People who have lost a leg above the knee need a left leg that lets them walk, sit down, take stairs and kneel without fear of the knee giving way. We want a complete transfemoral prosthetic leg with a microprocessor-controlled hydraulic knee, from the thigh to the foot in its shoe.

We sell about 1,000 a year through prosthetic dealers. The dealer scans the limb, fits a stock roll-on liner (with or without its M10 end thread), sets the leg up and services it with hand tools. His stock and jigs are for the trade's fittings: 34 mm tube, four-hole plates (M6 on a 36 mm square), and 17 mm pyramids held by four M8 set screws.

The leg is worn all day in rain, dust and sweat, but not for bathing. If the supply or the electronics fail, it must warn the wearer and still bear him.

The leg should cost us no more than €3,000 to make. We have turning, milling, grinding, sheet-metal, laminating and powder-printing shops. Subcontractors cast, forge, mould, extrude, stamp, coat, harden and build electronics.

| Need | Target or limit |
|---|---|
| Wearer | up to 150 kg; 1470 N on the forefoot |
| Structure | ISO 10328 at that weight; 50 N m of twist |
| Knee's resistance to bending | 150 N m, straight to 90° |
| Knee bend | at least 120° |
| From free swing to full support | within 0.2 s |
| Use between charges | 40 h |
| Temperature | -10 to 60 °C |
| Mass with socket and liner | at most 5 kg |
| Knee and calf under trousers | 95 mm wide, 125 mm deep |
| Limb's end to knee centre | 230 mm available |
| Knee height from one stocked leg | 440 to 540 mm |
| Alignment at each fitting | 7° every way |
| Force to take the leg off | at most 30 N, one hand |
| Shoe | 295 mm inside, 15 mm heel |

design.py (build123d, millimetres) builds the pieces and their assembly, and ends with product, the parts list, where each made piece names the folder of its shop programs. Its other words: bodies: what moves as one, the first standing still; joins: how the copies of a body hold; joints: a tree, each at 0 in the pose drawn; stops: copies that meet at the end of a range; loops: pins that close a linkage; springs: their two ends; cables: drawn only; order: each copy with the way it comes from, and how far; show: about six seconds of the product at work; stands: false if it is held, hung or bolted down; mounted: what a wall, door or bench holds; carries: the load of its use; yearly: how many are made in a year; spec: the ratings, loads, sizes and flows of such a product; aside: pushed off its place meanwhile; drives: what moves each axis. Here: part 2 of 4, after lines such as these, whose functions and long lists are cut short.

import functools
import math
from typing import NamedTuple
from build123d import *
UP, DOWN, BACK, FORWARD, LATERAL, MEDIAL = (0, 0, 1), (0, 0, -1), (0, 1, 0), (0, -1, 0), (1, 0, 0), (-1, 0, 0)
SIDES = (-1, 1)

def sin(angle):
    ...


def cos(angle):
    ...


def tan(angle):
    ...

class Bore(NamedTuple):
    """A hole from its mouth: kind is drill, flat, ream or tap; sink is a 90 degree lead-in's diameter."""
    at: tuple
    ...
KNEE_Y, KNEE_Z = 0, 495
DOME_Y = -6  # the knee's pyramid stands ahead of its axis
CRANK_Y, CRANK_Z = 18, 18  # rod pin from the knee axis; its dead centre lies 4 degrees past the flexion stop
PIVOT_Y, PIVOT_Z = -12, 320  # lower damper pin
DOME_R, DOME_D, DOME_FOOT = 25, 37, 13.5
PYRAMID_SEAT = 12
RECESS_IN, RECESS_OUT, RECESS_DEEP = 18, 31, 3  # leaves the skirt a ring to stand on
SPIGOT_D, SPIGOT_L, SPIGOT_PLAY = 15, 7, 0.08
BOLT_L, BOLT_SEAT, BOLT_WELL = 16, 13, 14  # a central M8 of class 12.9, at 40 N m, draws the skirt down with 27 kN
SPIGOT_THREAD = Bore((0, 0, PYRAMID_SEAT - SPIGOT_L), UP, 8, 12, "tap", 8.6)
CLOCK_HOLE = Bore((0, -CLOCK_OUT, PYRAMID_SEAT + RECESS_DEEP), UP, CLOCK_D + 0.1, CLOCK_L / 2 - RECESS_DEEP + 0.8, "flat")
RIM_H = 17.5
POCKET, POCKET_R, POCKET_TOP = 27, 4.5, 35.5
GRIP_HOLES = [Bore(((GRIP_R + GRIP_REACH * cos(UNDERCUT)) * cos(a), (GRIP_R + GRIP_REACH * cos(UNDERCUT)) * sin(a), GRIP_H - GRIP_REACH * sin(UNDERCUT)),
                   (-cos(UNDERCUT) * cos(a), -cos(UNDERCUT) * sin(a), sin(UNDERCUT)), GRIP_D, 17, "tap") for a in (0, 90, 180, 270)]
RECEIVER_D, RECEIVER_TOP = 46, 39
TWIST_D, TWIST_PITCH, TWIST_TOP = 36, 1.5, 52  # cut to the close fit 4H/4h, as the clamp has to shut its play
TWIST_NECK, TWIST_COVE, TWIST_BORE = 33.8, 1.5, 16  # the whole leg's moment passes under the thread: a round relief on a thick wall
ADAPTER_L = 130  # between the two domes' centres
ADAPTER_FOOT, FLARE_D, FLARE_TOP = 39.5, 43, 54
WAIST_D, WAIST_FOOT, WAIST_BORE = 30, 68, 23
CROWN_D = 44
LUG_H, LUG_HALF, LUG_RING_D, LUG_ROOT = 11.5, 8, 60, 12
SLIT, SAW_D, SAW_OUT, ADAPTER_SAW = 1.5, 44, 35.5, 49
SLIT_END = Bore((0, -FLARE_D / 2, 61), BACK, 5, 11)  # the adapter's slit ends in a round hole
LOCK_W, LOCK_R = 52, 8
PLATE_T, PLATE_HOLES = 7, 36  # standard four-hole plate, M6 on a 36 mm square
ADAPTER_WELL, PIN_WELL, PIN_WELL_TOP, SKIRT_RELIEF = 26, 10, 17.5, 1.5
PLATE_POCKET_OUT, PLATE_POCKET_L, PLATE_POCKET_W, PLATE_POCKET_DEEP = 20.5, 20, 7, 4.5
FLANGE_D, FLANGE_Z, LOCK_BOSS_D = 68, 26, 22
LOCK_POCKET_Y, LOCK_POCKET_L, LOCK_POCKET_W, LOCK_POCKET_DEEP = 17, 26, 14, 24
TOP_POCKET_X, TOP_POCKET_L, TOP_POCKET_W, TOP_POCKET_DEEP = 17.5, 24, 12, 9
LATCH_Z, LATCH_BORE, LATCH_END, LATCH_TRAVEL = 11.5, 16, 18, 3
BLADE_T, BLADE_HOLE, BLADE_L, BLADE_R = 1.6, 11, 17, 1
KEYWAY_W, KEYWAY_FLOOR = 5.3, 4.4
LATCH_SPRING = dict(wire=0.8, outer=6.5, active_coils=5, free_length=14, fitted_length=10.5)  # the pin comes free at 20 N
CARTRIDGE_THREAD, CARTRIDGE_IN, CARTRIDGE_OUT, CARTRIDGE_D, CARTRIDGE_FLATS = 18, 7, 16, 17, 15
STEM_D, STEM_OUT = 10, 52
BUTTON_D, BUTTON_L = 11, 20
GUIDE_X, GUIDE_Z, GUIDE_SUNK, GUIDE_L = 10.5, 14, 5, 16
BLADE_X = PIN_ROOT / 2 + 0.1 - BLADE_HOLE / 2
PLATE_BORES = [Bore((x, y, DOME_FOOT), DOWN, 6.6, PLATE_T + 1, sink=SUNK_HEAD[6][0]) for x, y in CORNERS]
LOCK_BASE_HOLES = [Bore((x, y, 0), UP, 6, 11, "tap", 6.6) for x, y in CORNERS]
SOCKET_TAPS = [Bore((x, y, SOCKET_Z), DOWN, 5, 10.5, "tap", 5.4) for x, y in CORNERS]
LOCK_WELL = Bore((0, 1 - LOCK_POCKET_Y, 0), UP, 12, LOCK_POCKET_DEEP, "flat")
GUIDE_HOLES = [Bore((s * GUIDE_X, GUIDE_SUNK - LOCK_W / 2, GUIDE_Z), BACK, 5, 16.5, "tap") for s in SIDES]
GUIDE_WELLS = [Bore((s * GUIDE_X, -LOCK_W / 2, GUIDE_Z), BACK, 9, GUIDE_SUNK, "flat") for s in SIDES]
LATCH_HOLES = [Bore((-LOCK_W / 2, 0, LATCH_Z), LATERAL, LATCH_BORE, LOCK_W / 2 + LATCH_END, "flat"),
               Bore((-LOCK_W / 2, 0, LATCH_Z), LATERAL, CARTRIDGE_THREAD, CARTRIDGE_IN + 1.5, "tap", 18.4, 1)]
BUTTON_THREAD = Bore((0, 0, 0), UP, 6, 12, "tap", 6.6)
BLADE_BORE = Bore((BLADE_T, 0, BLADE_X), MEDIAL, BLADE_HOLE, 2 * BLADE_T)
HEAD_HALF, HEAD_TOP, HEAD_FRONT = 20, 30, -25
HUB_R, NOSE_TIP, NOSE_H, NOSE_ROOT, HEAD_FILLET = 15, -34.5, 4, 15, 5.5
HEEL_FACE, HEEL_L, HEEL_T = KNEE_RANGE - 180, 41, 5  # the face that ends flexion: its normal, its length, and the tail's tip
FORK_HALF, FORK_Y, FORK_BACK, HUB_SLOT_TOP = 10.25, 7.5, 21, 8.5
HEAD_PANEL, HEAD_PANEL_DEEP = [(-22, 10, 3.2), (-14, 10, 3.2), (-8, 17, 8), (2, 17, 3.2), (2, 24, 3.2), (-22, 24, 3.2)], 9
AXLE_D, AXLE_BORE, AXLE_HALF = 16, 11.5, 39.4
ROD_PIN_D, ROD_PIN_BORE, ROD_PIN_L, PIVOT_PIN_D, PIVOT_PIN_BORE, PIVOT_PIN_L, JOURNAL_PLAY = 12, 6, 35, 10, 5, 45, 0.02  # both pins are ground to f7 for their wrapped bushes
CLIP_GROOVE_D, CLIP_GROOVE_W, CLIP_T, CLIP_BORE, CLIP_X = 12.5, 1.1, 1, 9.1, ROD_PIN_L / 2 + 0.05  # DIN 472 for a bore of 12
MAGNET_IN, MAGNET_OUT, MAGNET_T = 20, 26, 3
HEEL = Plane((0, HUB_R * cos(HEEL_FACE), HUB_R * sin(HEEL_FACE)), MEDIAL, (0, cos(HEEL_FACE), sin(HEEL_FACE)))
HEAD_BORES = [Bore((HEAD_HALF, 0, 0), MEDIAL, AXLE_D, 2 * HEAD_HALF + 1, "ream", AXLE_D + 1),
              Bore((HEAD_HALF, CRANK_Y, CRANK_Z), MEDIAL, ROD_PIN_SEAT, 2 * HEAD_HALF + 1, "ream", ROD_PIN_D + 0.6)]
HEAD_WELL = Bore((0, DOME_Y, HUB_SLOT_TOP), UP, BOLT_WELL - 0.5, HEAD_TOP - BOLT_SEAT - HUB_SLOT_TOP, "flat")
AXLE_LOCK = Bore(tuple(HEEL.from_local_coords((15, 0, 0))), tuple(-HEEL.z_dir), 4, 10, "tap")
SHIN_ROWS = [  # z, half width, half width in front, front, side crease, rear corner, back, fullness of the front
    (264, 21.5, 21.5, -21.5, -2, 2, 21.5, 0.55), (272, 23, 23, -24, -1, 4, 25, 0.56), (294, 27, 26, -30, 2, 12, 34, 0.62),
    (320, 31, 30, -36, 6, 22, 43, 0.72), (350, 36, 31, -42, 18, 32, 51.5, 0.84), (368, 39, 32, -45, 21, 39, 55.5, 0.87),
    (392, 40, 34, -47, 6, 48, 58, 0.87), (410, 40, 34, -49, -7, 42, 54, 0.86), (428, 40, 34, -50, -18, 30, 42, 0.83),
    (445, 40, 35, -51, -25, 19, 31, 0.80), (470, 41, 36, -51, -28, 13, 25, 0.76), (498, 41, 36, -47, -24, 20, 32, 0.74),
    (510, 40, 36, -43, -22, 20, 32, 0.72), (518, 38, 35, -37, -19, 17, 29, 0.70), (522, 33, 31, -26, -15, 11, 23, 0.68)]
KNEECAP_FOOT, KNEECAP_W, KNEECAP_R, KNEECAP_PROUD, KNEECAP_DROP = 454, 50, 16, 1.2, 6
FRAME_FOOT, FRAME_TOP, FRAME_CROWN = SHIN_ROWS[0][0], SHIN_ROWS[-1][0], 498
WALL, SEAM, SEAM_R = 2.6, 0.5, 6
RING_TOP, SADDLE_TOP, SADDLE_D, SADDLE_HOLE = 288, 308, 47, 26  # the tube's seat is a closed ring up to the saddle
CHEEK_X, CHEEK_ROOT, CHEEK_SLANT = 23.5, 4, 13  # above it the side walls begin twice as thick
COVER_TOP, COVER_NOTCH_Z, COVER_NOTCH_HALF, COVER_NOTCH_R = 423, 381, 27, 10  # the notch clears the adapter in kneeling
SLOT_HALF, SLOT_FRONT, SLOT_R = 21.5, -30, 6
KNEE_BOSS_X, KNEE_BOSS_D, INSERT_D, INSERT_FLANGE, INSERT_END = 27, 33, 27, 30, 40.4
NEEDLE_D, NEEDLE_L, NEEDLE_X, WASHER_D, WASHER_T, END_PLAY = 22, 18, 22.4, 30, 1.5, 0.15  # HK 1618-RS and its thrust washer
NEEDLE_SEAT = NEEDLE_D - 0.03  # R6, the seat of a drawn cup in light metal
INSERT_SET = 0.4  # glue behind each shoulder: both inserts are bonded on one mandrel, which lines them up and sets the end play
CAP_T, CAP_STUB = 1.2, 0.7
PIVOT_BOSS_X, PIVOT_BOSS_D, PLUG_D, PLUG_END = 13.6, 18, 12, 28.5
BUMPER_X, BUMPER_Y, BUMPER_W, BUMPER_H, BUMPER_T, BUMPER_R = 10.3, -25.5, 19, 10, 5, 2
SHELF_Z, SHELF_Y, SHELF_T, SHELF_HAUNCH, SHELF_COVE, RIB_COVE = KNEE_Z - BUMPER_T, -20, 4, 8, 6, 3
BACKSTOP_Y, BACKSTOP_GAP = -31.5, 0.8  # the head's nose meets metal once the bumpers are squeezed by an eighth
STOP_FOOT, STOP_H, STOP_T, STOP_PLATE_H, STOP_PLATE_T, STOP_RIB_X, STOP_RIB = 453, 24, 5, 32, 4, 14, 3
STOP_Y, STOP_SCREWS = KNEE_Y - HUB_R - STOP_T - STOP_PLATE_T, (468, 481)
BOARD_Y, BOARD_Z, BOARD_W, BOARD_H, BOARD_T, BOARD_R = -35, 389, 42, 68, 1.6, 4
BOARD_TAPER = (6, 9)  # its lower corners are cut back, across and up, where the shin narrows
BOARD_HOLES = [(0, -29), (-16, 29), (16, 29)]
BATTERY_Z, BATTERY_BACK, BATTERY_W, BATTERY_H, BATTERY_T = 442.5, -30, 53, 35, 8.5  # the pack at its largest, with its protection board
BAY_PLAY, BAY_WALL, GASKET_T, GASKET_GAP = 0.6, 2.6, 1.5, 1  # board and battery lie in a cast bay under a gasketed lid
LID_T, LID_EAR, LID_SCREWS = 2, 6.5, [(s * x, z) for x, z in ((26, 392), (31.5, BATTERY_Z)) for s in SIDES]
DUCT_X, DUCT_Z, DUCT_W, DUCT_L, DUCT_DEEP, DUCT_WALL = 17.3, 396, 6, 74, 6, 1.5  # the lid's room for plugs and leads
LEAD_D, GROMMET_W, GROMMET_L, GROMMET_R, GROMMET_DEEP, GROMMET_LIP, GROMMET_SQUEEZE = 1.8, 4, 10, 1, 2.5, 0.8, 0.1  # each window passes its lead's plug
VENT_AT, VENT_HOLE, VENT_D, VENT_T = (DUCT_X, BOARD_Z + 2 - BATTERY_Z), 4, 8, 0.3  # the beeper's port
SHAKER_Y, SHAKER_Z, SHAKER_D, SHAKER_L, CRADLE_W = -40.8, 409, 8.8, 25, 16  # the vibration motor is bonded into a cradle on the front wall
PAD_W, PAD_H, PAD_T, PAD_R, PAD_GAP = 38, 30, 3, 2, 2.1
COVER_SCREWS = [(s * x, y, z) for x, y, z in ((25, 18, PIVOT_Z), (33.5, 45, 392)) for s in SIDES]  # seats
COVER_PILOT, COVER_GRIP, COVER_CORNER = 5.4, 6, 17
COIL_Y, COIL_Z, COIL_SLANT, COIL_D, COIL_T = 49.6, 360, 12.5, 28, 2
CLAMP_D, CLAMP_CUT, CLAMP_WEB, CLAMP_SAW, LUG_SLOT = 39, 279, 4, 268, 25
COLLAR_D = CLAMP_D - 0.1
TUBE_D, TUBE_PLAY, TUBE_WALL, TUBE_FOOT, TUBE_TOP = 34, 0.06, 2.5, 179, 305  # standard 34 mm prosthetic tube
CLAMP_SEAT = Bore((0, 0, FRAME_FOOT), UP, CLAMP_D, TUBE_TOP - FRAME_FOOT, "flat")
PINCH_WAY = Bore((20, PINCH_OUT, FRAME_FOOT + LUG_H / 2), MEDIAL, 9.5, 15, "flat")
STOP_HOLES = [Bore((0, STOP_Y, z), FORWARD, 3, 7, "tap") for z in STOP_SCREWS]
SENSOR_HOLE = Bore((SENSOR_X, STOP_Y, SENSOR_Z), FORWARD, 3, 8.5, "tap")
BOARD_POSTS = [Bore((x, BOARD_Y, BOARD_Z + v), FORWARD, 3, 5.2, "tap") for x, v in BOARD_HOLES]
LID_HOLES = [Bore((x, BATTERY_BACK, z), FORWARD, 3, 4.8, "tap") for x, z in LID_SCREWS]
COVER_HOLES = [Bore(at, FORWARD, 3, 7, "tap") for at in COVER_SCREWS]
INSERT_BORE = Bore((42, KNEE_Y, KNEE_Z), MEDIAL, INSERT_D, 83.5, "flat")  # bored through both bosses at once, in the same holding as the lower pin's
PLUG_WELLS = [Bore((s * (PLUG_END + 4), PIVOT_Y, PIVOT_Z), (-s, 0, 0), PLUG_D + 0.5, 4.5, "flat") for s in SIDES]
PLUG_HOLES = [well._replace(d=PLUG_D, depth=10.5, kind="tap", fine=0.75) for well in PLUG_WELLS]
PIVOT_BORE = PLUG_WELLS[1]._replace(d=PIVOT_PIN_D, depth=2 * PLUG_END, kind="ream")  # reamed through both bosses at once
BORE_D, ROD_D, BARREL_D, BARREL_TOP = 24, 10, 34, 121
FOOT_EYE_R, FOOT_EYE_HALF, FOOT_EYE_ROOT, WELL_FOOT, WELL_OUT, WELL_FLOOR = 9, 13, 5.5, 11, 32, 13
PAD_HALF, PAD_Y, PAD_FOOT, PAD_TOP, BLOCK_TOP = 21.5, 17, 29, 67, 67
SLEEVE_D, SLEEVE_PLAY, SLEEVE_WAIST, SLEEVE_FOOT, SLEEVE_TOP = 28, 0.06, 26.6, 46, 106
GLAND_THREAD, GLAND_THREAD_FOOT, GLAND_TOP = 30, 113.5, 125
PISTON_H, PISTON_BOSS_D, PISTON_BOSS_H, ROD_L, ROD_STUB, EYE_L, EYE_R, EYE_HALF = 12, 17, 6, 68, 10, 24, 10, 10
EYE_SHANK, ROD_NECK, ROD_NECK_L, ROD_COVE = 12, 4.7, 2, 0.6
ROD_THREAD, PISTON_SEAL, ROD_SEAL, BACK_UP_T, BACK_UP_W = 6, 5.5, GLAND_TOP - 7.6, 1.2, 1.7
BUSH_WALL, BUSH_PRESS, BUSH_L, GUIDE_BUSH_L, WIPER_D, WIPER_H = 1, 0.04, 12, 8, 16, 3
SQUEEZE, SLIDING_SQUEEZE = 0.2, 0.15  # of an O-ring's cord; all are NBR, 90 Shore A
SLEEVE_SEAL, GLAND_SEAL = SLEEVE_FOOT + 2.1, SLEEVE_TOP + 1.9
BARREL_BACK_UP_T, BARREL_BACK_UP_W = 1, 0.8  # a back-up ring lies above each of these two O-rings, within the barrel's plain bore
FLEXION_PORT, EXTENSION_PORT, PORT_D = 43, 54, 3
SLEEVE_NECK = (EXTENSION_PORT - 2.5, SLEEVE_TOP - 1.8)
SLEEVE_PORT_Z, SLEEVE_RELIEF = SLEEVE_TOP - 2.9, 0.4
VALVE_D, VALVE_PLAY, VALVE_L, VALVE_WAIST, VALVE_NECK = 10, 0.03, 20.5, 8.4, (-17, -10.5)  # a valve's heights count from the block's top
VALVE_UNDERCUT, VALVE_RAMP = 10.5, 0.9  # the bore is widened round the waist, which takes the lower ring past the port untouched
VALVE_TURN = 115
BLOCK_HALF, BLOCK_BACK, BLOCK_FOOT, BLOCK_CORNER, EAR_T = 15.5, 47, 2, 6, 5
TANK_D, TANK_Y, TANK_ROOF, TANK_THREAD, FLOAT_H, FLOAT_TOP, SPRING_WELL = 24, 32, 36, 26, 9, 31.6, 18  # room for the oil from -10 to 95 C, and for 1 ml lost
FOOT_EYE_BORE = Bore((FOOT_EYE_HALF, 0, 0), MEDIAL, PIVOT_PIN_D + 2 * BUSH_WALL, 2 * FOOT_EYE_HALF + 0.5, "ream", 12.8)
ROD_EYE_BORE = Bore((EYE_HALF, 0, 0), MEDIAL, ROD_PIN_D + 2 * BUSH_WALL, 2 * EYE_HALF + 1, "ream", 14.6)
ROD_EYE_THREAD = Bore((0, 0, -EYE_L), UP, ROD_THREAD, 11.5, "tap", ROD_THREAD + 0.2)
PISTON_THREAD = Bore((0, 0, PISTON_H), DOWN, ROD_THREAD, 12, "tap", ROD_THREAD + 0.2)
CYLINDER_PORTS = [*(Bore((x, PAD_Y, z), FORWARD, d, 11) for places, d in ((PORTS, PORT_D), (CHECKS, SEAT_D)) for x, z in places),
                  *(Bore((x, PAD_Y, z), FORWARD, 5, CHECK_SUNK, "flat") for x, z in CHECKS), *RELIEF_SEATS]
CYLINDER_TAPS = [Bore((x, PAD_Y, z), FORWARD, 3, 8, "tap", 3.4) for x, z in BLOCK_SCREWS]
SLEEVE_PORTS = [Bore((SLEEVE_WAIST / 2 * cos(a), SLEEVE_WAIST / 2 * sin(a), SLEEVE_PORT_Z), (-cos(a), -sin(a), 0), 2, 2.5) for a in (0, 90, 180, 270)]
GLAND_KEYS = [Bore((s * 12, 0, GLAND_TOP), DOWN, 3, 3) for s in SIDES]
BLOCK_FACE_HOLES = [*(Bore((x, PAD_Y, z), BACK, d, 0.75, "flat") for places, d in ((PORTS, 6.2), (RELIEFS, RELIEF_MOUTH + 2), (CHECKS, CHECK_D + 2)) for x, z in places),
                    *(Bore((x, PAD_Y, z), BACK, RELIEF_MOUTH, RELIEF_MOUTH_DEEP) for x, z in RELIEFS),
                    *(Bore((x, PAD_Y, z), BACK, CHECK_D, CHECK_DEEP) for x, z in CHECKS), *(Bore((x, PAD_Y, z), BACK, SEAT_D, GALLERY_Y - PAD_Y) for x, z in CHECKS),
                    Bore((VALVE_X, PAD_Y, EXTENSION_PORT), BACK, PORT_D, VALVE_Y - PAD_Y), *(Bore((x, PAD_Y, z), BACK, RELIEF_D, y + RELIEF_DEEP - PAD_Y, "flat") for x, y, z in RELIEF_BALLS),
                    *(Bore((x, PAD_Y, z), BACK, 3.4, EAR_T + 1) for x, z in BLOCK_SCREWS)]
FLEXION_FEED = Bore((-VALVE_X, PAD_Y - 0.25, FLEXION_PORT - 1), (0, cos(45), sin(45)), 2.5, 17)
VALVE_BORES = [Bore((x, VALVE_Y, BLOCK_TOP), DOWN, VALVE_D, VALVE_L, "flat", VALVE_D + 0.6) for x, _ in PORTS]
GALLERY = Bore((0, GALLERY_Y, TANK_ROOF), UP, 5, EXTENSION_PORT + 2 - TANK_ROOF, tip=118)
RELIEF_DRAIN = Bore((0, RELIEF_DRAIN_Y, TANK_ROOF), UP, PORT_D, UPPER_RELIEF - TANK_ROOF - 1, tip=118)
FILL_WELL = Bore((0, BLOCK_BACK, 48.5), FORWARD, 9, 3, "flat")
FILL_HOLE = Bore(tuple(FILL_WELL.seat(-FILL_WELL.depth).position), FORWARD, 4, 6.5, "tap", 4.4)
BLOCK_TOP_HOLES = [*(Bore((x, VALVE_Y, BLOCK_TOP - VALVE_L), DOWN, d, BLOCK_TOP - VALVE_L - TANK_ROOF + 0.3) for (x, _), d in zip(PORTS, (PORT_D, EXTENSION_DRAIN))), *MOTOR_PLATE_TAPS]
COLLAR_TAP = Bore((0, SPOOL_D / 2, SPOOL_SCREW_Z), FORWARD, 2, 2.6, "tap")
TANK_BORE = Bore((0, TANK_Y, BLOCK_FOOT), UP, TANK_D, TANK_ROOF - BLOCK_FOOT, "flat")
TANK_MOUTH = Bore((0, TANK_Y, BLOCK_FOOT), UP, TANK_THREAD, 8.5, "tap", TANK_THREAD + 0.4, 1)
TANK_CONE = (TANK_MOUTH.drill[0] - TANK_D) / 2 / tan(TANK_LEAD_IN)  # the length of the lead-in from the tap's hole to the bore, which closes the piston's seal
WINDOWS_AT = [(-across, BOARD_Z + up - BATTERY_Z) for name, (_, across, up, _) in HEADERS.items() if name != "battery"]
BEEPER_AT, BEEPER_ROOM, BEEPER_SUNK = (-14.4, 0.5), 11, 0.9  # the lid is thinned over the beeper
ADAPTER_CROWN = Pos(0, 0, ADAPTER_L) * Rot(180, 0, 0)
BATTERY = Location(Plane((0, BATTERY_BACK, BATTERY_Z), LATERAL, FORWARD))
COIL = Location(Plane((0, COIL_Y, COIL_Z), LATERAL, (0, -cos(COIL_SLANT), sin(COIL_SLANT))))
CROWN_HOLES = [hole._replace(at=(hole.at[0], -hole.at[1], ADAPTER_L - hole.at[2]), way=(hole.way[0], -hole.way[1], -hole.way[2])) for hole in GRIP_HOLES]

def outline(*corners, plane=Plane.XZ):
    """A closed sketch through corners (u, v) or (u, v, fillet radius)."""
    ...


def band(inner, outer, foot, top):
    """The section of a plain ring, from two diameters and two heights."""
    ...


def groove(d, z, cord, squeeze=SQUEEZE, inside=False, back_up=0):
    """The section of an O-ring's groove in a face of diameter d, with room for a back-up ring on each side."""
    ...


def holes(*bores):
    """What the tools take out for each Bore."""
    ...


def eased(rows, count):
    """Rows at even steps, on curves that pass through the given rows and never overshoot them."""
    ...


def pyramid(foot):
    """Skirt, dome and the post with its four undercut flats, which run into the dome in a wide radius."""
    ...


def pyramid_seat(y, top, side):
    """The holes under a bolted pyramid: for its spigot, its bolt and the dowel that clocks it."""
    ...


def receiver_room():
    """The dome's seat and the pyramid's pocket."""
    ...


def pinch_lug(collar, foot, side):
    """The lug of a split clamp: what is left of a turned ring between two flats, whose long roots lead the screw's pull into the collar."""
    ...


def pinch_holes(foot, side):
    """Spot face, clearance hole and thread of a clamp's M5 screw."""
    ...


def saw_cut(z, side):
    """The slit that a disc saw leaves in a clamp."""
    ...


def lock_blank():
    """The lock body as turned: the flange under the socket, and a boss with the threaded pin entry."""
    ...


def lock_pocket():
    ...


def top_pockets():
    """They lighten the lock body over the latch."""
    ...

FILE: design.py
def make_lock_body():
    with BuildPart() as part:
        add(lock_blank())
        with BuildSketch():
            Circle(FLANGE_D)
            RectangleRounded(LOCK_W, LOCK_W, LOCK_R, mode=Mode.SUBTRACT)
        extrude(amount=FLANGE_Z, mode=Mode.SUBTRACT)
        extrude(lock_pocket(), LOCK_POCKET_DEEP, mode=Mode.SUBTRACT)
        extrude(top_pockets(), -TOP_POCKET_DEEP, mode=Mode.SUBTRACT)
        add(holes(*LOCK_BASE_HOLES, *SOCKET_TAPS, LOCK_WELL, *GUIDE_WELLS, LATCH_HOLES[0]), mode=Mode.SUBTRACT)
        add(holes(*GUIDE_HOLES, LATCH_HOLES[1]), mode=Mode.SUBTRACT)
    return part.part


def latch_keyways():
    """The floors of the two slots in which the guide screws' tips keep the blade level."""
    with BuildSketch(Plane.XZ.offset(KEYWAY_FLOOR)) as sketch:
        with Locations(*((LATCH_Z - GUIDE_Z, s * GUIDE_X - LATCH_TRAVEL / 2) for s in SIDES)):
            SlotCenterToCenter(LATCH_TRAVEL + 0.4, KEYWAY_W, rotation=90)
    return sketch.sketch


def make_latch():
    """Along z: the stem, a blade with the pin's hole between two keyways, the spring's well."""
    r, start, end = LATCH_BORE / 2 - 0.1, CARTRIDGE_IN - LOCK_W / 2, LATCH_END - LATCH_TRAVEL
    floor = LATCH_END - LATCH_SPRING["fitted_length"]
    with BuildPart() as part:
        revolve(outline((0, -STEM_OUT - 10), (2.3, -STEM_OUT - 10), (3, -STEM_OUT - 9.3), (3, -STEM_OUT - 2), (2.3, -STEM_OUT - 2), (2.3, -STEM_OUT),
                        (STEM_D / 2 - 0.6, -STEM_OUT), (STEM_D / 2 - 0.1, 0.5 - STEM_OUT), (STEM_D / 2 - 0.1, start), (r, start), (r, end - 0.6), (r - 0.6, end),
                        (3.5, end), (3.5, floor), (0, floor)))
        extrude(latch_keyways(), LATCH_BORE, dir=FORWARD, mode=Mode.SUBTRACT)
        with BuildSketch(Plane.XZ):
            with Locations(*((s * (BLADE_T + LATCH_BORE) / 2, BLADE_X) for s in SIDES)):
                RectangleRounded(LATCH_BORE, BLADE_L, BLADE_R)
        extrude(amount=LATCH_BORE, both=True, mode=Mode.SUBTRACT)
        add(holes(BLADE_BORE), mode=Mode.SUBTRACT)
    return part.part


def make_cartridge():
    r, thread = STEM_D / 2, CARTRIDGE_THREAD / 2
    with BuildPart() as part:
        revolve(outline((r + 0.6, -CARTRIDGE_IN), (thread - 0.7, -CARTRIDGE_IN), (thread, 0.7 - CARTRIDGE_IN), (thread, -2), (thread - 0.7, -2), (thread - 0.7, 0), (thread + 1.5, 0),
                        (thread + 1.5, 2), (CARTRIDGE_D / 2, 4), (CARTRIDGE_D / 2, CARTRIDGE_OUT - 1.5), (CARTRIDGE_D / 2 - 1.5, CARTRIDGE_OUT), (r, CARTRIDGE_OUT), (r, 0.6 - CARTRIDGE_IN)))
        with Locations(*((s * (CARTRIDGE_FLATS / 2 + 2), 0, CARTRIDGE_OUT) for s in SIDES)):
            Box(4, CARTRIDGE_D, CARTRIDGE_OUT, mode=Mode.SUBTRACT)
    return part.part


def make_release_button():
    with BuildPart() as part:
        revolve(outline((0, 0), (BUTTON_D / 2, 0), (BUTTON_D / 2, BUTTON_L, 1.5), (0, BUTTON_L)))
        add(holes(BUTTON_THREAD), mode=Mode.SUBTRACT)
    return part.part


def plate_pockets():
    """They lighten the back of the four-hole plate between its screws."""
    with BuildSketch(Plane.XY.offset(DOME_FOOT - PLATE_T)) as sketch:
        with PolarLocations(PLATE_POCKET_OUT, 4):
            SlotOverall(PLATE_POCKET_L, PLATE_POCKET_W, rotation=90)
    return sketch.sketch


def make_socket_adapter():
    with BuildPart() as part:
        with BuildSketch(Plane.XY.offset(DOME_FOOT)):
            RectangleRounded(LOCK_W, LOCK_W, LOCK_R)
        extrude(amount=-PLATE_T)
        chamfer(part.edges().group_by(Axis.Z)[0] + part.edges().group_by(Axis.Z)[-1], 0.4)
        add(pyramid(DOME_FOOT))
        revolve(band(0, ADAPTER_WELL, 0, DOME_FOOT), mode=Mode.SUBTRACT)
        revolve(band(0, PIN_WELL, 0, PIN_WELL_TOP), mode=Mode.SUBTRACT)
        revolve(band(DOME_D - 2, DOME_D + 1, DOME_FOOT, DOME_FOOT + SKIRT_RELIEF), mode=Mode.SUBTRACT)
        extrude(plate_pockets(), PLATE_POCKET_DEEP, mode=Mode.SUBTRACT)
        add(holes(*PLATE_BORES), mode=Mode.SUBTRACT)
    return part.part


# ================================================================ Slanted double adapter

def make_adapter_tube():
    rim, floor, thread_end = ADAPTER_L - RIM_H, ADAPTER_L - POCKET_TOP, TWIST_TOP + 1.5
    with BuildPart() as part:
        revolve(outline((TWIST_D / 2 + 0.5, ADAPTER_FOOT), (FLARE_D / 2, ADAPTER_FOOT), (FLARE_D / 2, FLARE_TOP + 3, 10), (WAIST_D / 2, WAIST_FOOT, 14), (WAIST_D / 2, floor - 6, 6),
                        (CROWN_D / 2, floor + 3, 5), (CROWN_D / 2, rim - 1.5), (CROWN_D / 2 - 1.5, rim), (WAIST_BORE / 2, rim), (WAIST_BORE / 2, WAIST_FOOT - 3),
                        (TWIST_D / 2 + 0.2, thread_end + 2.8, TWIST_COVE), (TWIST_D / 2 + 0.2, thread_end + 0.2), (TWIST_D / 2, thread_end), (TWIST_D / 2, ADAPTER_FOOT + 0.5)))
        add(pinch_lug(FLARE_D, ADAPTER_FOOT, -1))
        add(ADAPTER_CROWN * receiver_room(), mode=Mode.SUBTRACT)
        add(holes(*CROWN_HOLES, SLIT_END), mode=Mode.SUBTRACT)
        add(saw_cut(ADAPTER_SAW, -1), mode=Mode.SUBTRACT)
        for cut in holes(*pinch_holes(ADAPTER_FOOT, -1)):
            add(cut, mode=Mode.SUBTRACT)
    return part.part


def make_knee_receiver():
    r, thread, cove = RECEIVER_D / 2, TWIST_D / 2, (TWIST_NECK / 2 + TWIST_COVE, RECEIVER_TOP + TWIST_COVE)
    with BuildPart() as part:
        with BuildSketch(Plane.XZ):
            add(outline((TWIST_BORE / 2, RIM_H), (r - 3.5, RIM_H), (r, RIM_H + 5, 6), (r, RECEIVER_TOP - 5, 10), (FLARE_D / 2 - 0.5, RECEIVER_TOP), (thread, cove[1]),
                        (thread, TWIST_TOP - 1), (thread - 1, TWIST_TOP), (thread - 5, TWIST_TOP), (TWIST_BORE / 2, TWIST_TOP - 7), plane=Plane.XY))
            SlotCenterPoint((r, cove[1]), cove, 2 * TWIST_COVE, mode=Mode.SUBTRACT)
        revolve()
        add(receiver_room(), mode=Mode.SUBTRACT)
        add(holes(*GRIP_HOLES), mode=Mode.SUBTRACT)
    return part.part


# ================================================================ Knee head and axis

def make_pyramid():
    r, foot = (SPIGOT_D - SPIGOT_PLAY) / 2, PYRAMID_SEAT - SPIGOT_L
    with BuildPart() as part:
        add(pyramid(PYRAMID_SEAT))
        revolve(outline((0, foot), (r - 0.5, foot), (r, foot + 1), (r, PYRAMID_SEAT), (0, PYRAMID_SEAT)))
        revolve(band(RECESS_IN, RECESS_OUT, PYRAMID_SEAT, PYRAMID_SEAT + RECESS_DEEP), mode=Mode.SUBTRACT)
        add(holes(SPIGOT_THREAD, CLOCK_HOLE), mode=Mode.SUBTRACT)
    return part.part


def hub_slot():
    """Lets the pyramid's bolt in from below, and keeps the hub clear of the piston rod."""
    with BuildSketch(Plane.XY.offset(HUB_SLOT_TOP)) as sketch:
        SlotCenterPoint((0, 25), (0, DOME_Y - BOLT_WELL / 2 + FORK_HALF), 2 * FORK_HALF)
    return sketch.sketch


def make_knee_head():
    """The pyramid's seat between a nose that ends extension and a forked tail that drives the piston rod and ends flexion."""
    heel, tail, tip = (tuple(HEEL.from_local_coords((0, along, -inside)))[1:] for along, inside in ((0, 0), (HEEL_L, 0), (HEEL_L, HEEL_T)))
    with BuildPart() as part:
        with BuildSketch(Plane.YZ) as side:
            with BuildLine():
                Polyline(heel, tail, tip, (FORK_BACK, HEAD_TOP), (HEAD_FRONT, HEAD_TOP), (HEAD_FRONT, NOSE_ROOT), (NOSE_TIP, NOSE_H), (NOSE_TIP, 0), (-HUB_R, 0))
                ThreePointArc((-HUB_R, 0), (0, -HUB_R), heel)
            make_face()
            fillet([side.vertices().sort_by_distance(at)[0] for at in ((HEAD_FRONT, NOSE_ROOT), (-HUB_R, 0))], HEAD_FILLET)
            fillet([side.vertices().sort_by_distance(at)[0] for at in (tail, tip, (NOSE_TIP, NOSE_H))], 1.5)
        extrude(amount=HEAD_HALF, both=True)
        extrude(outline((-FORK_HALF, 50), (-FORK_HALF, FORK_Y), (FORK_HALF, FORK_Y), (FORK_HALF, 50), plane=Plane.XY), 40, both=True, mode=Mode.SUBTRACT)
        extrude(hub_slot(), 30, dir=DOWN, mode=Mode.SUBTRACT)
        for s in SIDES:
            extrude(outline(*HEAD_PANEL, plane=Plane.YZ.offset(s * HEAD_HALF)), HEAD_PANEL_DEEP, dir=(-s, 0, 0), mode=Mode.SUBTRACT)
        with BuildSketch(Plane.YZ.offset(HEAD_HALF)):
            Circle(MAGNET_OUT / 2 + 0.1)
            Circle(MAGNET_IN / 2 - 0.1, mode=Mode.SUBTRACT)
        extrude(amount=-MAGNET_T - 0.1, mode=Mode.SUBTRACT)
        for cut in holes(*HEAD_BORES, *pyramid_seat(DOME_Y, HEAD_TOP, -1), HEAD_WELL, AXLE_LOCK):
            add(cut, mode=Mode.SUBTRACT)
        with Locations(*((s * (CLIP_X + CLIP_GROOVE_W / 2), CRANK_Y, CRANK_Z) for s in SIDES)):
            Cylinder(CLIP_GROOVE_D / 2, CLIP_GROOVE_W, rotation=(0, 90, 0), mode=Mode.SUBTRACT)
    return part.part


def make_knee_axle():
    with BuildPart() as part:
        Cylinder(AXLE_D / 2 - 0.005, 2 * AXLE_HALF)
        chamfer(part.edges().filter_by(GeomType.CIRCLE), 0.6)
        Hole(AXLE_BORE / 2)
        for z in (AXLE_LOCK.at[0], -AXLE_LOCK.at[0]):  # the set screw's seat, either way round
            revolve(band(AXLE_D - 1, AXLE_D + 1, z - 2.5, z + 2.5), mode=Mode.SUBTRACT)
    return part.part


def make_rod_pin():
    return ring(ROD_PIN_BORE, ROD_PIN_D - JOURNAL_PLAY, ROD_PIN_L, 0.6)


def make_pivot_pin():
    return ring(PIVOT_PIN_BORE, PIVOT_PIN_D - JOURNAL_PLAY, PIVOT_PIN_L, 0.6)


def make_bearing_insert():
    start, shoulder, r, flange = HEAD_HALF + WASHER_T + END_PLAY, KNEE_BOSS_X - INSERT_SET, INSERT_D / 2 - 0.025, INSERT_FLANGE / 2
    with BuildPart() as part:
        revolve(outline((AXLE_D / 2 + 0.5, start), (flange - 0.5, start), (flange, start + 0.5), (flange, shoulder), (r, shoulder), (r, INSERT_END - 0.5),
                        (r - 0.5, INSERT_END), (NEEDLE_D / 2 + 0.4, INSERT_END), (NEEDLE_SEAT / 2, INSERT_END - 0.7), (NEEDLE_SEAT / 2, NEEDLE_X), (AXLE_D / 2 + 0.5, NEEDLE_X)))
    return part.part


def make_axle_cap():
    r, stub = INSERT_D / 2 - 0.2, AXLE_D / 2
    with BuildPart() as part:
        revolve(outline((0, 0), (stub - 1.3, 0), (stub - 1.2, -CAP_STUB), (stub - 0.4, -CAP_STUB), (stub, 0.4 - CAP_STUB), (stub, 0), (r, 0), (r - 0.1, CAP_T, 0.6), (0, CAP_T)))
    return part.part


def make_extension_bumper():
    with BuildPart() as part:
        with BuildSketch():
            RectangleRounded(BUMPER_W, BUMPER_H, BUMPER_R)
        extrude(amount=BUMPER_T, taper=1)
        fillet(part.edges().group_by(Axis.Z)[-1], 0.6)
    return part.part


def make_flexion_stop():
    """The pad under the head's tail at full flexion. Its hole, between the two prongs, passes a screw of the plate that it is bonded to."""
    with BuildPart() as part:
        with BuildSketch():
            RectangleRounded(2 * HEAD_HALF, STOP_H, BUMPER_R)
        extrude(amount=STOP_T, taper=1)
        fillet(part.edges().group_by(Axis.Z)[-1], 0.6)
        with Locations((0, STOP_SCREWS[0] - STOP_FOOT - STOP_H / 2)):
            Cone(3.2, 3.4, STOP_T, align=(Align.CENTER, Align.CENTER, Align.MIN), mode=Mode.SUBTRACT)
    return part.part


def make_stop_plate():
    with BuildPart() as part:
        with BuildSketch():
            RectangleRounded(2 * HEAD_HALF, STOP_PLATE_H, BUMPER_R, align=(Align.CENTER, Align.MIN))
            with Locations(*((0, z - STOP_FOOT) for z in STOP_SCREWS)):
                Circle(1.7, mode=Mode.SUBTRACT)
        extrude(amount=STOP_PLATE_T)
    return part.part


# ================================================================ Frame, cover and clamp

@functools.cache
def shin(wall=0):
    """The skin of frame and cover, or the room inside it: a full front, creased flat sides, a shallow back."""
    rows = []
    for z, half, nose, front, crease, corner, back, full in SHIN_ROWS:
        roof = wall * max(0, z - FRAME_CROWN) / (FRAME_TOP - FRAME_CROWN)
        rows.append((z - roof, half - wall, nose - wall, front + wall, crease, corner + 3 * roof, back - wall + 3 * roof, full))
    with BuildPart() as part:
        for z, half, nose, front, crease, corner, back, full in eased(rows, 34):
            with BuildSketch(Plane.XY.offset(z)):
                with BuildLine():
                    for s in SIDES:
                        Bezier((0, front), (s * nose * full, front), (s * (half + (nose - half) * full), crease + (front - crease) * full), (s * half, crease))
                        Line((s * half, crease), (s * half, corner))
                        Bezier((s * half, corner), (s * (half - 0.5), corner + 0.6 * (back - corner)), (s * half * 0.65, back), (0, back))
                make_face()
        loft()
    return part.part

@functools.cache
def frame_skin():
    """The kneecap grows out of the front below the crown, and ends in a U-shaped step."""
    with BuildPart() as part:
        with BuildSketch(Plane((0, SLOT_FRONT, KNEECAP_FOOT), LATERAL, FORWARD)):
            RectangleRounded(KNEECAP_W, FRAME_TOP + KNEECAP_R - KNEECAP_FOOT, KNEECAP_R, align=(Align.CENTER, Align.MIN))
        extrude(amount=30)
        add(Pos(0, -KNEECAP_PROUD, -KNEECAP_DROP) * shin(), mode=Mode.INTERSECT)
        add(shin())
    return part.part


def behind_seam(shift, foot, top, corner=0):
    """All that lies behind the seam between frame and cover, between two heights; corner is the radius at its foot."""
    line = [(row[5] - 1.5 + shift, row[0]) for row in eased(SHIN_ROWS, 34)]
    with BuildPart() as part:
        with BuildSketch(Plane.YZ) as side:
            with BuildLine():
                Spline(*line)
                Polyline(line[-1], (line[-1][0] - 2, FRAME_TOP + 60), (120, FRAME_TOP + 60), (120, FRAME_FOOT - 60), (line[0][0], FRAME_FOOT - 60), line[0])
            make_face()
            with Locations((0, (foot + top) / 2)):
                Rectangle(300, top - foot, mode=Mode.INTERSECT)
            if corner:
                fillet(side.vertices().sort_by_distance((0, foot, 0))[0], corner)
        extrude(amount=100, both=True)
    return part.part


def head_slot():
    with BuildPart() as part:
        extrude(outline((-SLOT_HALF, 110), (-SLOT_HALF, SLOT_FRONT, SLOT_R), (SLOT_HALF, SLOT_FRONT, SLOT_R), (SLOT_HALF, 110), plane=Plane.XY.offset(KNEE_Z)), 80, dir=UP)
    return part.part


def bay(margin, ears=False):
    """The outline of the bay for board and battery, or one so far outside it, about the battery's middle."""
    grow, foot = BAY_PLAY + margin, BOARD_Z - BOARD_H / 2 - BATTERY_Z
    side = [(BOARD_W / 2 + grow, foot - grow, BOARD_R + grow), (BOARD_W / 2 + grow, -BATTERY_H / 2 - grow, 1),
            (BATTERY_W / 2 + grow, -BATTERY_H / 2 - grow, 1 + grow), (BATTERY_W / 2 + grow, BATTERY_H / 2 + grow, 1 + grow)]
    with BuildSketch() as sketch:
        add(outline(*side, *((-u, *rest) for u, *rest in reversed(side)), plane=Plane.XY))
        for x, z in LID_SCREWS if ears else ():
            SlotCenterPoint((x / 2, z - BATTERY_Z), (x, z - BATTERY_Z), LID_EAR)
    return sketch.sketch


def between_bosses(top, *under):
    """The section of a beam between the knee's bosses, from its top and half of its underside; the top runs up into each boss in a cove."""
    side = [*under, (45, under[-1][1]), (45, top + SHELF_COVE + 1), (KNEE_BOSS_X, top + SHELF_COVE + 1), (KNEE_BOSS_X, top, SHELF_COVE)]
    return outline(*side, *((-u, *rest) for u, *rest in reversed(side)), plane=Plane.XY)


def frame_stops():
    """The shelf under the extension bumpers with its metal backstop, and the three ribs that carry both it and the flexion stop; their roots are round."""
    front, under, bay_top = 40, SHELF_Z - SHELF_T, BATTERY_Z + BATTERY_H / 2 + BAY_PLAY + BAY_WALL
    ribs = (-STOP_RIB_X, 0, STOP_RIB_X)
    roots = [x + s * STOP_RIB / 2 for x in ribs for s in SIDES]
    shelf = between_bosses(SHELF_Z, (roots[-1], under), (KNEE_BOSS_X + 1, SHELF_Z - SHELF_HAUNCH))
    backstop = between_bosses(KNEE_Z - BACKSTOP_GAP, (KNEE_BOSS_X, under))
    with BuildPart() as part:
        for section, y in ((shelf, SHELF_Y), (backstop, BACKSTOP_Y)):
            with BuildSketch(Plane.XZ.offset(-y)):
                add(section)
            extrude(amount=front)
        with BuildSketch(Plane.XZ.offset(-STOP_Y)) as heads:
            add(shelf)
            with Locations(*((x, under) for x in ribs)):
                Rectangle(STOP_RIB, under - bay_top - BAY_PLAY, align=(Align.CENTER, Align.MAX))
            fillet([heads.vertices().sort_by_distance((x, under, 0))[0] for x in roots], RIB_COVE)
        extrude(amount=front)
        with BuildSketch(Plane.XZ.offset(GASKET_GAP - BATTERY_BACK)) as feet:
            with Locations((0, bay_top)):
                Rectangle(2 * SLOT_HALF, 1, align=(Align.CENTER, Align.MAX))
            with Locations(*((x, bay_top) for x in ribs)):
                Rectangle(STOP_RIB, 2 * RIB_COVE, align=(Align.CENTER, Align.MIN))
            fillet([feet.vertices().sort_by_distance((x, bay_top, 0))[0] for x in roots], RIB_COVE)
        extrude(amount=front)
    return part.part


def frame_bosses():
    """Bosses, ribs and posts; each runs forward into the wall, so that the core draws out to the rear."""
    cheek = [(CHEEK_X, SADDLE_TOP, CHEEK_ROOT), (CHEEK_X + 90 * tan(CHEEK_SLANT), SADDLE_TOP + 90), (45, RING_TOP - 5)]
    with BuildPart() as part:
        extrude(outline(*cheek, *((-u, *rest) for u, *rest in reversed(cheek))), 70, both=True)
        add(frame_stops())
        with BuildSketch(Plane(BATTERY).offset(GASKET_GAP)):
            add(bay(BAY_WALL))
            add(bay(0), mode=Mode.SUBTRACT)
        extrude(amount=30)
        for s in SIDES:
            with BuildSketch(Plane.YZ.offset(s * KNEE_BOSS_X)):
                SlotCenterPoint((KNEE_Y - 25, KNEE_Z), (KNEE_Y, KNEE_Z), KNEE_BOSS_D)
            extrude(amount=s * 20)
            back, top = PIVOT_Y + PIVOT_BOSS_D / 2, PIVOT_Z + PIVOT_BOSS_D / 2
            extrude(outline((-60, RING_TOP), (back, RING_TOP), (back, top, PIVOT_BOSS_D / 2), (-60, top), plane=Plane.YZ.offset(s * PIVOT_BOSS_X)), 25, dir=(s, 0, 0))
            with Locations((s * STOP_RIB_X, BATTERY_BACK - BATTERY_T - PAD_GAP - 10, BATTERY_Z)):
                Box(STOP_RIB, 20, BATTERY_H + 4)
            with Locations((s * STOP_RIB_X, BOARD_Y - 11, BATTERY_Z - BATTERY_H / 2 - BAY_PLAY - 3)):  # the ledge under the battery
                Box(STOP_RIB, 20, 6)
        with BuildSketch(Plane((0, SHAKER_Y, SHAKER_Z), BACK, LATERAL)):
            with Locations((-1, 0)):
                Rectangle(10, SHAKER_D + 4, align=(Align.MAX, Align.CENTER))
            Circle(SHAKER_D / 2 + 0.05, mode=Mode.SUBTRACT)
        extrude(amount=CRADLE_W / 2, both=True)
        for hole in (*STOP_HOLES, SENSOR_HOLE, *BOARD_POSTS, *LID_HOLES):
            with BuildSketch(Plane(hole.at, z_dir=FORWARD)):
                Circle(LID_EAR / 2)
            extrude(amount=30)
        for x, y, z in COVER_SCREWS:
            with BuildSketch(Plane((x, y + 1, z), LATERAL, FORWARD)):
                SlotCenterPoint((math.copysign(5, x), 0), (0, 0), COVER_PILOT + 2.6)
            extrude(amount=100)
            add(holes(Bore((x, y + 1, z), FORWARD, COVER_PILOT + 0.5, 1, "flat"), Bore((x, y + 1, z), BACK, COVER_PILOT + 1.6, 10, "flat")), mode=Mode.SUBTRACT)
    return part.part


@functools.cache
def frame_room():
    """What the core forms: the inside, the open back and the head's slot."""
    with BuildPart() as part:
        add(shin(WALL))
        split(bisect_by=Plane.XY.offset(RING_TOP))
        add(frame_bosses(), mode=Mode.SUBTRACT)
        add(behind_seam(0, RING_TOP, FRAME_TOP + 50, SEAM_R))
        add(head_slot())
        revolve(band(0, SADDLE_D, RING_TOP, SADDLE_TOP), mode=Mode.SUBTRACT)
    return part.part


def make_frame():
    """Tube and clamp come from below and stand against a shoulder; the clamp's lug lies in a slot."""
    with BuildPart() as part:
        add(frame_skin())
        add(frame_room(), mode=Mode.SUBTRACT)
        revolve(band(0, SADDLE_HOLE, FRAME_FOOT, SADDLE_TOP + 1), mode=Mode.SUBTRACT)
        with Locations((0, 0, FRAME_FOOT)):
            Box(LUG_SLOT, LUG_RING_D, LUG_H + 0.5, align=(Align.CENTER, Align.MIN, Align.MIN), mode=Mode.SUBTRACT)
        add(holes(CLAMP_SEAT, PINCH_WAY, *PLUG_WELLS), mode=Mode.SUBTRACT)
        add(holes(INSERT_BORE, *PLUG_HOLES, *STOP_HOLES, SENSOR_HOLE, *BOARD_POSTS, *LID_HOLES, *COVER_HOLES), mode=Mode.SUBTRACT)
        add(holes(PIVOT_BORE), mode=Mode.SUBTRACT)
    return part.part


def cover_bosses():
    """Four screw bosses with pilots that seat in the frame's ribs, and the coil's flat."""
    with BuildPart() as part:
        for at in COVER_SCREWS:
            place = Plane(at, z_dir=BACK)
            section = outline((0, 0), (COVER_PILOT / 2, 0), (COVER_PILOT / 2 + 0.1, 1.5), (3.1, 1.5), (3.2, 4), (4.6, 5), (4.9, 25), (0, 25))
            revolve(place * section, Axis(at, BACK))
        with BuildSketch(Plane(COIL)):
            Circle(COIL_D / 2 + 1)
        with BuildSketch(Plane(COIL).offset(-5)):
            Circle(COIL_D / 2 + 6)
        loft()
    return part.part


def cover_holes():
    with BuildPart() as part:
        for at in COVER_SCREWS:
            section = outline((0, 0), (1.65, 0), (1.75, COVER_GRIP), (3.1, COVER_GRIP), (3.4, 25), (0, 25))
            revolve(Plane(at, z_dir=BACK) * section, Axis(at, BACK))
    return part.part


def cover_room():
    with BuildPart() as part:
        add(shin(WALL))
        add(cover_bosses(), mode=Mode.SUBTRACT)
    return part.part


def cover_span():
    """All between the cover's lower edge and its notched upper edge, which lean 3 degrees for the mould."""
    with BuildPart() as part:
        foot = [(y, RING_TOP - 0.2 + y * tan(3)) for y in (COVER_CORNER, 90)]
        extrude(outline((0, foot[0][1] + COVER_CORNER), (*foot[0], SEAM_R), foot[1], (90, COVER_TOP - 90 * tan(3)), (0, COVER_TOP), plane=Plane.YZ), 90, both=True)
        with BuildSketch(Plane((0, 65, COVER_NOTCH_Z), LATERAL, FORWARD)):
            RectangleRounded(2 * COVER_NOTCH_HALF, 80, COVER_NOTCH_R, align=(Align.CENTER, Align.MIN))
        extrude(amount=65, taper=3, mode=Mode.SUBTRACT)
    return part.part


def make_calf_cover():
    with BuildPart() as reach:
        add(behind_seam(SEAM, FRAME_FOOT, FRAME_TOP))
        add(cover_span(), mode=Mode.INTERSECT)
        with Locations(*(Plane(at, z_dir=BACK) for at in COVER_SCREWS)):
            Cylinder(3.25, 12)
    with BuildPart() as part:
        add(shin())
        add(reach.part, mode=Mode.INTERSECT)
        add(cover_room(), mode=Mode.SUBTRACT)
        add(cover_holes(), mode=Mode.SUBTRACT)
    return part.part


def make_tube_clamp():
    """Bonded into the frame, all but the two jaws under the cross cut, which the pinch screw draws onto the tube."""
    r, bore = COLLAR_D / 2, TUBE_D / 2
    with BuildPart() as part:
        revolve(outline((bore + 0.6, FRAME_FOOT), (r, FRAME_FOOT), (r, TUBE_TOP - 0.5), (r - 0.5, TUBE_TOP), (bore, TUBE_TOP), (bore, FRAME_FOOT + 0.6)))
        add(pinch_lug(COLLAR_D, FRAME_FOOT, 1))
        with Locations((0, CLAMP_WEB + 20, CLAMP_CUT + SLIT / 2)):
            Box(60, 40, SLIT, mode=Mode.SUBTRACT)
        add(saw_cut(CLAMP_SAW, 1), mode=Mode.SUBTRACT)
        for cut in holes(*pinch_holes(FRAME_FOOT, 1)):
            add(cut, mode=Mode.SUBTRACT)
    return part.part


def ducts(wall=0):
    """The lid's two hollows over the board's plugs, or their outsides."""
    with BuildPart() as part:
        with BuildSketch():
            with Locations(*((s * DUCT_X, DUCT_Z - BATTERY_Z) for s in SIDES)):
                RectangleRounded(DUCT_W + 2 * wall, DUCT_L + 2 * wall, 1 + wall)
        extrude(amount=-DUCT_DEEP - wall, taper=1)
    return part.part


def lid_room():
    with BuildPart() as part:
        add(ducts())
        with BuildSketch():
            with Locations((-BEEPER_AT[0], BOARD_Z + BEEPER_AT[1] - BATTERY_Z)):
                RectangleRounded(BEEPER_ROOM, BEEPER_ROOM, 1)
        extrude(amount=-BEEPER_SUNK)
    return part.part


def make_bay_lid():
    """Shuts the bay and presses the battery onto its pad. Each plug is passed through its window, which a split grommet then shuts round the lead."""
    with BuildPart() as part:
        extrude(bay(BAY_WALL, ears=True), LID_T, dir=DOWN)
        add(ducts(DUCT_WALL))
        add(lid_room(), mode=Mode.SUBTRACT)
        with Locations(*((x, z - BATTERY_Z) for x, z in LID_SCREWS)):
            Hole(1.7)
        with Locations(VENT_AT):
            Hole(VENT_HOLE / 2)
        with BuildSketch():
            with Locations(*WINDOWS_AT):
                RectangleRounded(GROMMET_W, GROMMET_L, GROMMET_R)
        extrude(amount=-DUCT_DEEP - DUCT_WALL, mode=Mode.SUBTRACT)
    return part.part


def make_grommet_half():
    """Two of them close round a lead, and are squeezed into a window of the lid up to their lip."""
    with BuildPart() as part:
        for grow, high in ((GROMMET_SQUEEZE, GROMMET_DEEP), (GROMMET_LIP, -1)):
            with BuildSketch():
                RectangleRounded(GROMMET_W + 2 * grow, GROMMET_L + 2 * grow, GROMMET_R + grow)
            extrude(amount=high)
        chamfer(part.edges().group_by(Axis.Z)[-1], 0.4)
        Hole(LEAD_D / 2)
        split(bisect_by=Plane.YZ)
    return part.part


def gasket_outline():
    with BuildSketch() as sketch:
        add(bay(BAY_WALL))
        add(bay(-0.2), mode=Mode.SUBTRACT)
        with Locations(*((x, z - BATTERY_Z) for x, z in LID_SCREWS)):
            Circle(LID_EAR / 2, mode=Mode.SUBTRACT)
    return sketch.sketch


def make_bay_gasket():
    with BuildPart() as part:
        extrude(gasket_outline(), GASKET_T, dir=UP)
    return part.part


def board_outline():
    half, high, (across, up) = BOARD_W / 2, BOARD_H / 2, BOARD_TAPER
    side = [(half - across, -high, BOARD_R), (half, up - high, BOARD_R), (half, high, BOARD_R)]
    return outline(*side, *((-u, *rest) for u, *rest in reversed(side)), plane=Plane.XY)


def make_main_board():
    with BuildPart() as part:
        with BuildSketch():
            add(board_outline())
            with Locations(*BOARD_HOLES):
                Circle(1.6, mode=Mode.SUBTRACT)
        extrude(amount=BOARD_T)
    return part.part


# ================================================================ Damper

def cylinder_blank():
    """The cylinder as turned: spring well, sleeve seat, a relief that takes the sleeve's seal past the ports, and the gland's thread."""
    r, mouth = math.hypot(PAD_HALF, PAD_Y), GLAND_THREAD / 2
    relief = [(SLEEVE_D / 2 + deep, EXTENSION_PORT + up) for deep, up in ((0, 3.6), (0.5, 2.4), (0.5, -2.4), (0, -3.6))]
    with BuildPart() as part:
        revolve(outline((0, -FOOT_EYE_R - 0.5), (WELL_OUT / 2, -FOOT_EYE_R - 0.5), (WELL_OUT / 2, PAD_FOOT), (r, PAD_FOOT), (r, PAD_TOP), (BARREL_D / 2, PAD_TOP),
                        (BARREL_D / 2, BARREL_TOP - 0.4), (BARREL_D / 2 - 0.4, BARREL_TOP), (mouth + 0.3, BARREL_TOP), (mouth, BARREL_TOP - 0.3), (mouth, GLAND_THREAD_FOOT),
                        (mouth + 0.2, GLAND_THREAD_FOOT), (mouth + 0.2, GLAND_THREAD_FOOT - 2), (mouth - 0.5, GLAND_THREAD_FOOT - 2), (SLEEVE_D / 2, GLAND_THREAD_FOOT - 3.3),
                        *relief, (SLEEVE_D / 2, SLEEVE_FOOT), (BORE_D / 2, SLEEVE_FOOT), (BORE_D / 2, WELL_FLOOR), (0, WELL_FLOOR)))
    return part.part


def cylinder_pad():
    """The section at the valve block's seat."""
    r = BARREL_D / 2 + 0.5
    with BuildSketch() as sketch:
        with BuildLine():
            Polyline((r, 0), (PAD_HALF, 6), (PAD_HALF, PAD_Y), (-PAD_HALF, PAD_Y), (-PAD_HALF, 6), (-r, 0))
            ThreePointArc((-r, 0), (0, -r), (r, 0))
        make_face()
        fillet(sketch.vertices().group_by(Axis.Y)[0], 12)
        fillet(sketch.vertices().group_by(Axis.Y)[-1], 1)
    return sketch.sketch


def make_cylinder():
    with BuildPart() as part:
        add(cylinder_blank())
        with BuildSketch(Plane.XY.offset(PAD_FOOT - 1)):
            Circle(30)
            add(cylinder_pad(), mode=Mode.SUBTRACT)
        extrude(amount=PAD_TOP - PAD_FOOT + 2, mode=Mode.SUBTRACT)
        with BuildSketch(Plane.YZ) as waste:
            with Locations((0, WELL_FOOT - 15)):
                Rectangle(40, 30)
            SlotCenterPoint((0, 10), (0, 0), 2 * FOOT_EYE_R, mode=Mode.SUBTRACT)
            fillet([waste.vertices().sort_by_distance((s * FOOT_EYE_R, WELL_FOOT, 0))[0] for s in SIDES], FOOT_EYE_ROOT)
        extrude(amount=20, both=True, mode=Mode.SUBTRACT)
        with Locations(*((s * (FOOT_EYE_HALF + 5), 0, WELL_FOOT - 15) for s in SIDES)):
            Box(10, 40, 30, mode=Mode.SUBTRACT)
        for cut in holes(FOOT_EYE_BORE, *CYLINDER_PORTS, *CYLINDER_TAPS):
            add(cut, mode=Mode.SUBTRACT)
    return part.part


def barrel_groove(z):
    """The groove for an O-ring at that height in the barrel, and for the back-up ring above it."""
    return groove(SLEEVE_D, z + BARREL_BACK_UP_T / 2, 1, back_up=BARREL_BACK_UP_T / 2)


def make_sleeve():
    """The piston's honed bore. Oil from above the piston leaves by four ports and runs down its waist; a relief takes the piston's seal past them untouched."""
    r, bore = (SLEEVE_D - SLEEVE_PLAY) / 2, BORE_D / 2
    with BuildPart() as part:
        revolve(outline((bore, SLEEVE_FOOT), (r - 0.5, SLEEVE_FOOT), (r, SLEEVE_FOOT + 0.5), (r, SLEEVE_TOP), (bore + SLEEVE_RELIEF, SLEEVE_TOP),
                        (bore + SLEEVE_RELIEF, SLEEVE_PORT_Z - 1.2), (bore, SLEEVE_PORT_Z - 2.6)))
        revolve(band(SLEEVE_WAIST, SLEEVE_D + 1, *SLEEVE_NECK), mode=Mode.SUBTRACT)
        revolve(barrel_groove(SLEEVE_SEAL), mode=Mode.SUBTRACT)
        add(holes(*SLEEVE_PORTS), mode=Mode.SUBTRACT)
    return part.part


def make_gland():
    """Clamps the sleeve, and carries the rod's bush and wiper, and the seals of rod and barrel, each with a back-up ring on the air side."""
    r, thread, bush, way = SLEEVE_D / 2 - 0.02, GLAND_THREAD / 2, ROD_D / 2 + BUSH_WALL, ROD_D / 2 + 0.1
    neck, flange = BARREL_TOP - 1.5, BARREL_TOP + 0.5
    with BuildPart() as part:
        revolve(outline((bush + 0.4, SLEEVE_TOP), (r - 0.4, SLEEVE_TOP), (r, SLEEVE_TOP + 0.4), (r, GLAND_THREAD_FOOT - 0.5), (thread, GLAND_THREAD_FOOT + 0.5), (thread, neck),
                        (thread - 0.7, neck), (thread - 0.7, flange), (BARREL_D / 2, flange), (BARREL_D / 2, GLAND_TOP - 2), (BARREL_D / 2 - 2, GLAND_TOP),
                        (WIPER_D / 2 + 0.3, GLAND_TOP), (WIPER_D / 2, GLAND_TOP - 0.3), (WIPER_D / 2, GLAND_TOP - WIPER_H), (way, GLAND_TOP - WIPER_H),
                        (way, SLEEVE_TOP + GUIDE_BUSH_L), (bush, SLEEVE_TOP + GUIDE_BUSH_L), (bush, SLEEVE_TOP + 0.4)))
        revolve(barrel_groove(GLAND_SEAL), mode=Mode.SUBTRACT)
        revolve(groove(ROD_D, ROD_SEAL + BACK_UP_T / 2, 2, SLIDING_SQUEEZE, inside=True, back_up=BACK_UP_T / 2), mode=Mode.SUBTRACT)
        add(holes(*GLAND_KEYS), mode=Mode.SUBTRACT)
    return part.part


def make_piston():
    """The rod's thread ends blind, so that no oil passes along it; the boss centres the spring."""
    with BuildPart() as part:
        revolve(band(0, BORE_D - 0.08, 0, PISTON_H))
        chamfer(part.edges().filter_by(GeomType.CIRCLE), 0.3)
        revolve(band(0, PISTON_BOSS_D, -PISTON_BOSS_H, 0))
        chamfer(part.edges().sort_by(Axis.Z)[0], 1)
        revolve(groove(BORE_D, PISTON_SEAL, 2, SLIDING_SQUEEZE, back_up=BACK_UP_T), mode=Mode.SUBTRACT)
        add(holes(PISTON_THREAD), mode=Mode.SUBTRACT)
    return part.part


def make_piston_rod():
    """The shoulders carry the thrust of stance; the upper relief limits the pull on the threads to 3.2 kN. Only the running length is hardened."""
    r, thread = ROD_D / 2 - 0.015, ROD_THREAD / 2
    end = [(0, -ROD_STUB), (thread - 0.7, -ROD_STUB), (thread, 0.7 - ROD_STUB), (thread, -ROD_NECK_L), (ROD_NECK / 2, -ROD_NECK_L, ROD_COVE), (ROD_NECK / 2, 0, ROD_COVE),
           (r - 0.2, 0), (r, 0.7)]
    with BuildPart() as part:
        revolve(outline(*end, *((u, ROD_L - v, *rest) for u, v, *rest in reversed(end))))
    return part.part


def make_rod_eye():
    with BuildPart() as part:
        with BuildSketch(Plane.YZ) as side:
            Circle(EYE_R)
            Rectangle(EYE_SHANK, EYE_L, align=(Align.CENTER, Align.MAX))
            fillet(side.vertices().filter_by_position(Axis.Y, -EYE_R, -1), 6)
        extrude(amount=EYE_HALF, both=True)
        add(holes(ROD_EYE_BORE, ROD_EYE_THREAD), mode=Mode.SUBTRACT)
    return part.part


def block_plan(front):
    """The valve block from above."""
    side = [(BLOCK_HALF, front), (BLOCK_HALF, BLOCK_BACK, BLOCK_CORNER)]
    return outline(*side, *((-u, *rest) for u, *rest in reversed(side)), plane=Plane.XY)


def valve_undercut():
    """The ring of room round a valve sleeve's waist, with a ramp at each end for the sleeve's lower seal."""
    (foot, top), r, wide = VALVE_NECK, VALVE_D / 2, VALVE_UNDERCUT / 2
    with BuildPart() as part:
        revolve(outline((0, foot - VALVE_RAMP), (r, foot - VALVE_RAMP), (wide, foot), (wide, top), (r, top + VALVE_RAMP), (0, top + VALVE_RAMP)))
    return part.part


def make_valve_block():
    """Each chamber drains through its valve into the reservoir, and refills from it through a ball check. Each has a relief ball as well."""
    with BuildPart() as part:
        extrude(Pos(0, 0, BLOCK_FOOT) * block_plan(PAD_Y), BLOCK_TOP - BLOCK_FOOT, dir=UP)
        ear = [(BLOCK_HALF, BLOCK_FOOT), (BLOCK_HALF, PAD_FOOT - 3, 6), (PAD_HALF, PAD_FOOT + 3, 3), (PAD_HALF, BLOCK_TOP, 3)]
        extrude(outline(*ear, *((-u, *rest) for u, *rest in reversed(ear)), plane=Plane.XZ.offset(-PAD_Y)), EAR_T, dir=BACK)
        for cut in holes(TANK_BORE, TANK_MOUTH, GALLERY, RELIEF_DRAIN, FILL_WELL, FILL_HOLE, *VALVE_BORES, *BLOCK_TOP_HOLES, *BLOCK_FACE_HOLES, FLEXION_FEED):
            add(cut, mode=Mode.SUBTRACT)
        with Locations(*(bore.at for bore in VALVE_BORES)):
            add(valve_undercut(), mode=Mode.SUBTRACT)
        with Locations((0, TANK_Y, BLOCK_FOOT + TANK_MOUTH.drill[1] + TANK_CONE / 2)):
            Cone(TANK_MOUTH.drill[0] / 2, TANK_D / 2, TANK_CONE, mode=Mode.SUBTRACT)
    return part.part


def valve_sector():
    """The room in which the drive collar's set screw swings; its two ends are the stops against which the controller finds open and shut."""
    half = COLLAR_TAP.d / 2
    ends = [(8 * cos(a) - s * half * sin(a), 8 * sin(a) + s * half * cos(a)) for s, a in zip(SIDES, (90 - VALVE_TURN, 90))]
    apex, far = ((r * sin(VALVE_TURN / 2), r * cos(VALVE_TURN / 2)) for r in (-half / sin(VALVE_TURN / 2), 10))
    return outline(apex, ends[0], far, ends[1], plane=Plane.XY)
